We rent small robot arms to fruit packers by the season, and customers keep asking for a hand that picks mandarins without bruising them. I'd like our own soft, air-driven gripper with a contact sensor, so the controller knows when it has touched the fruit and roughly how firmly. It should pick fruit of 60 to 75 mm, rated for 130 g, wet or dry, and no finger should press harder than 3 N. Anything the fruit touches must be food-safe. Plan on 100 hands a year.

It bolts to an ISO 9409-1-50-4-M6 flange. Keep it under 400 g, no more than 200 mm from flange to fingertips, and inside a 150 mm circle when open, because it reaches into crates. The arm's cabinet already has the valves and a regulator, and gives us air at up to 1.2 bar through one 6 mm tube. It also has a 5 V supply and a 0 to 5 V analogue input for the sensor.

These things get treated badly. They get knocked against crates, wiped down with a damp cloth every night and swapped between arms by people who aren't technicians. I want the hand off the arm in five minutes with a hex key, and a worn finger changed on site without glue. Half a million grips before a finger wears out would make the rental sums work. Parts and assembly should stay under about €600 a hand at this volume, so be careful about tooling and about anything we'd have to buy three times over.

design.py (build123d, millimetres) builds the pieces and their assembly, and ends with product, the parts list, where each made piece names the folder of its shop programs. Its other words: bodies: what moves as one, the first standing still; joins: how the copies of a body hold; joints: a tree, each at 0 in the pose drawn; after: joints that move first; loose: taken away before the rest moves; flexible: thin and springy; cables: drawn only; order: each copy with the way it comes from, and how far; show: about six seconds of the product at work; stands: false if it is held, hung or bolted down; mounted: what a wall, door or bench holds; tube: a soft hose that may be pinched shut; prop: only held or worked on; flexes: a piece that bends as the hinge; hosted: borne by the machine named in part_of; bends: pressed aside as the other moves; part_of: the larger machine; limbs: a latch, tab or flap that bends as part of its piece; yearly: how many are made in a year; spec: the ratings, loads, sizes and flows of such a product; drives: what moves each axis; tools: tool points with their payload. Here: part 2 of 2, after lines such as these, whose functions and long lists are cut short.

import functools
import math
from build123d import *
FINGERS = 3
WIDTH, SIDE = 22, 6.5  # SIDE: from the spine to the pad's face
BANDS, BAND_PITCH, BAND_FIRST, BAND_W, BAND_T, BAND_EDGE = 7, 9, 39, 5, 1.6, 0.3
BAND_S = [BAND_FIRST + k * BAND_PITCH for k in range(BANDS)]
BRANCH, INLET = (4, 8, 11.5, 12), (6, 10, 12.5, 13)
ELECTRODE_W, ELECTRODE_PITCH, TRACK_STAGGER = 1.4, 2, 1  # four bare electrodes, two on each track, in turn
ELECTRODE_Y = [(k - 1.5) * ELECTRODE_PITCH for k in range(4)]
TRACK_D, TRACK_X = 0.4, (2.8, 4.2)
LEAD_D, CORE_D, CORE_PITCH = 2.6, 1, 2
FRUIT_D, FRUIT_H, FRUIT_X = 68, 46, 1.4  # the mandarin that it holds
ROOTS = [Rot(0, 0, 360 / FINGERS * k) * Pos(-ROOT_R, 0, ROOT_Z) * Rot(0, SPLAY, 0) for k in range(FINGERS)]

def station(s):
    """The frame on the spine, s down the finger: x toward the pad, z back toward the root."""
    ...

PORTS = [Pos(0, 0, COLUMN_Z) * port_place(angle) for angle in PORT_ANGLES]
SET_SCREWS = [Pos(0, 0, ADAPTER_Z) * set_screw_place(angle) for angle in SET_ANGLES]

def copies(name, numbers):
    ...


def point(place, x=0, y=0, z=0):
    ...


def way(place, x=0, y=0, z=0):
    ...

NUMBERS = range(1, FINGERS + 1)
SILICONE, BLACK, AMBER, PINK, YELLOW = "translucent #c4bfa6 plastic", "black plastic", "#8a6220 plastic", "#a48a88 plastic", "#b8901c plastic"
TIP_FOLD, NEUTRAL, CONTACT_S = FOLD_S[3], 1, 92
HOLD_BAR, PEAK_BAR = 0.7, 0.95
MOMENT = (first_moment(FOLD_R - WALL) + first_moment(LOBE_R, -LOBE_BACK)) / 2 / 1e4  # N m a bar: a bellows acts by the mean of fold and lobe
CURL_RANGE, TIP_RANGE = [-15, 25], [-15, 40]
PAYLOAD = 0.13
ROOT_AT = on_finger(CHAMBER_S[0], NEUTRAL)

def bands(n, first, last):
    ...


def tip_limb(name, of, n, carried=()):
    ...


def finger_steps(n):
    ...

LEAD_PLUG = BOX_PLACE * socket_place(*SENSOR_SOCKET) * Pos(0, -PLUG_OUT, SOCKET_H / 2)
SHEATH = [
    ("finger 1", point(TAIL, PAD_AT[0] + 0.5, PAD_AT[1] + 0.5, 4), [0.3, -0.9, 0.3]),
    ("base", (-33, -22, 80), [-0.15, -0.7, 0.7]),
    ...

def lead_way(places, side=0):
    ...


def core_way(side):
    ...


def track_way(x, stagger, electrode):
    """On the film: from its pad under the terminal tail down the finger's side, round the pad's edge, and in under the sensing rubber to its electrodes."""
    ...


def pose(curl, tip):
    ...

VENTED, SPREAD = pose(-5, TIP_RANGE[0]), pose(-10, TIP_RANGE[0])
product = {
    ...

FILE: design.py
    "joins": [
        *[[f"Strain limiter-{n}", f"Finger-{n}", "glue"] for n in NUMBERS],  # with fresh silicone, on rim, rebate and both faces of the slot
        # The silicone keys into a band's porous, primed bore, which takes the air's 10 N at 0.07 MPa.
        *[[f"Finger-{n}", band, "overmould"] for n in NUMBERS for band in bands(n, 1, BANDS)],
        *[[f"Root plug-{n}", f"Finger-{n}", "press"] for n in NUMBERS],
        *[[f"Circlip-{n}", f"Root plug-{n}", "snap"] for n in NUMBERS],
        *[[f"Branch tube-{n}", f"Branch fitting-{k}", "press"] for n in NUMBERS for k in (n, n + FINGERS)],  # gripped by the fitting's collet
        ["Wiring film-1", "Terminal tail-1", "weld"],  # hot-pressed with a conductive film
        ["Wiring film-1", "Sensing rubber-1", "glue"],  # by a bead of silicone paste all round its edge, cured before the skin is poured: its face stays bare on the electrodes
        *[[layer, "Finger-1", "glue"] for layer in ("Wiring film-1", "Root wrap-1", "Band wrap-1")],
        ["Sensor skin-1", "Wiring film-1", "glue"],  # poured over it, and onto the pad all round
        ["Lead potting-1", "Root wrap-1", "glue"],  # it also holds on the tail and the lead
        ["Sensor socket-1", "Sensor board-1", "solder"], ["Signal socket-1", "Sensor board-1", "solder"], ["Lead plug-1", "Sensor socket-1", "press"],
        ["Board lid-1", "Board housing-1", "snap"],
        ["Column dowel-1", "Manifold-1", "press"], ["Arm dowel-1", "Arm adapter-1", "press"],
    ],
    "joints": [
        *[{"name": f"finger {n} curl", "type": "hinge", "on": "base", "moves": f"finger {n}", "at": point(root, *ROOT_AT), "axis": way(root, y=-1), "range": CURL_RANGE, "flexes": f"Finger-{n}"} for n, root in zip(NUMBERS, ROOTS)],
        {"name": "fruit", "type": "slide", "on": "base", "moves": "fruit", "at": [FRUIT_X, 0, FRUIT_H / 2], "axis": [1, 0, 0], "range": [0, 80], "loose": True, "after": SPREAD},
    ],
    # Limiter and film are bonded to the finger: their tips always turn with its tip, never by themselves
    "limbs": [
        *[tip_limb(f"finger {n} tip", f"Finger-{n}", n, bands(n, 5, BANDS) + (["Band wrap-1"] if n == 1 else [])) for n in NUMBERS],
        *[tip_limb(f"limiter {n} tip", f"Strain limiter-{n}", n) for n in NUMBERS],
        tip_limb("film tip", "Wiring film-1", 1, ["Sensing rubber-1", "Sensor skin-1"]),
    ],
    "bends": [["Root wrap-1", "Holder-1"]],
    "drives": [{"joint": f"finger {n} curl", "by": [f"Root plug-{n}", f"Finger-{n}"], "rated": round(HOLD_BAR * MOMENT, 3), "peak": round(PEAK_BAR * MOMENT, 3), "speed": 30} for n in NUMBERS],
    "tools": [  # the hand's rated load, and each pad's share of it
        {"on": "Base-1", "at": [0, 0, FRUIT_H / 2], "payload_kg": PAYLOAD},
        *[{"on": f"Finger-{n}", "at": point(root * station(CONTACT_S), SIDE), "payload_kg": round(PAYLOAD / FINGERS, 4)} for n, root in zip(NUMBERS, ROOTS)],
    ],
    # Rails: 5 V, under 10 mA, from the robot's controller at the signal socket (1 plus, 2 force signal, 3 ground); nothing else on the hand takes current.
    # Sensing rubber -> four gilded electrodes and two copper tracks on the wiring film -> terminal tail -> yellow two-core lead -> lead plug -> divider, filter and buffer on the board.
    # Air, to 0.95 bar, comes to the inlet fitting. Regulator, relief valve, 24 V valves and the stop button that cuts them are in the cabinet.
    "cables": [
        {"d": LEAD_D, "finish": YELLOW, "through": lead_way(SHEATH)},
        *[{"d": CORE_D, "finish": YELLOW, "through": core_way(side)} for side in (1, -1)],
        {"d": TRACK_D, "finish": "copper", "through": track_way(TRACK_X[1], -TRACK_STAGGER, ELECTRODE_Y[-1])},
        {"d": TRACK_D, "finish": "copper", "through": track_way(TRACK_X[0], TRACK_STAGGER, ELECTRODE_Y[0])},
    ],
    "order": [
        {"put": ["Arm adapter-1"]},
        {"put": ["Arm dowel-1"], "from": [0, 0, 1], "travel": 12},
        {"put": copies("Arm screw", range(1, 5)), "from": [0, 0, -1], "travel": 20},
        {"group": "hand", "steps": [
            {"put": ["Manifold-1"]},
            {"put": ["Column dowel-1"], "from": [0, 0, 1], "travel": 20},
            *[{"put": [fitting, fitting.replace("fitting", "collar")], "from": way(port, z=1), "travel": 10} for fitting, port in zip([*copies("Branch fitting", (4, 5, 6)), "Inlet fitting-1"], PORTS)],
            {"put": ["Board housing-1"], "from": [-1, 0, 0], "travel": 20},
            {"group": "board", "steps": [{"put": ["Sensor board-1"]}, {"put": ["Sensor socket-1", "Signal socket-1"], "from": [-1, 0, 0], "travel": 10}]},
            {"put": ["@board"], "from": [-1, 0, 0], "travel": 20},
            {"put": copies("Board screw", (1, 2)), "from": [-1, 0, 0], "travel": 25},
            {"put": ["Board lid-1"], "from": [-1, 0, 0], "travel": 10},
            {"put": ["Base-1"], "from": [0, 0, -1], "travel": 20},
            {"put": copies("Column screw", (1, 2, 3)), "from": [0, 0, -1], "travel": 15},
            *[step for n in NUMBERS for step in finger_steps(n)],
            {"put": ["Lead plug-1"], "from": way(LEAD_PLUG, y=-1), "travel": 10},
        ]},
        {"put": ["@hand"], "from": [0, 0, -1], "travel": 25},
        *[{"put": [f"Set screw-{k + 1}"], "from": way(place, z=1), "travel": 12} for k, place in enumerate(SET_SCREWS)],
        {"put": ["Mandarin-1"], "from": [0, 0, -1], "travel": 60},
    ],
    "show": [
        {"move": VENTED, "seconds": 0.8},
        {"move": SPREAD, "seconds": 0.4},
        {"move": {"fruit": 80}, "seconds": 0.7},
        {"move": pose(8, 14), "seconds": 1.3},
        {"move": SPREAD, "seconds": 1.1},
        {"move": {"fruit": 0}, "seconds": 0.7},
        {"move": pose(0, 0), "seconds": 1},
    ],
    "stands": False,
    "mounted": ["Arm adapter-1", *copies("Arm screw", range(1, 5))],
    "part_of": "robot arm",
    "spec": {
        "grams": 320,
        "volts": 5,
        "mates": [["Arm adapter-1", "PCD 50"]],
        "flows": [{"of": "air", "bar": PEAK_BAR, "in": point(PORTS[-1], z=INLET[2]), "out": point(root * station(BAND_S[-1])), "bore": 2} for root in ROOTS],
    },
}
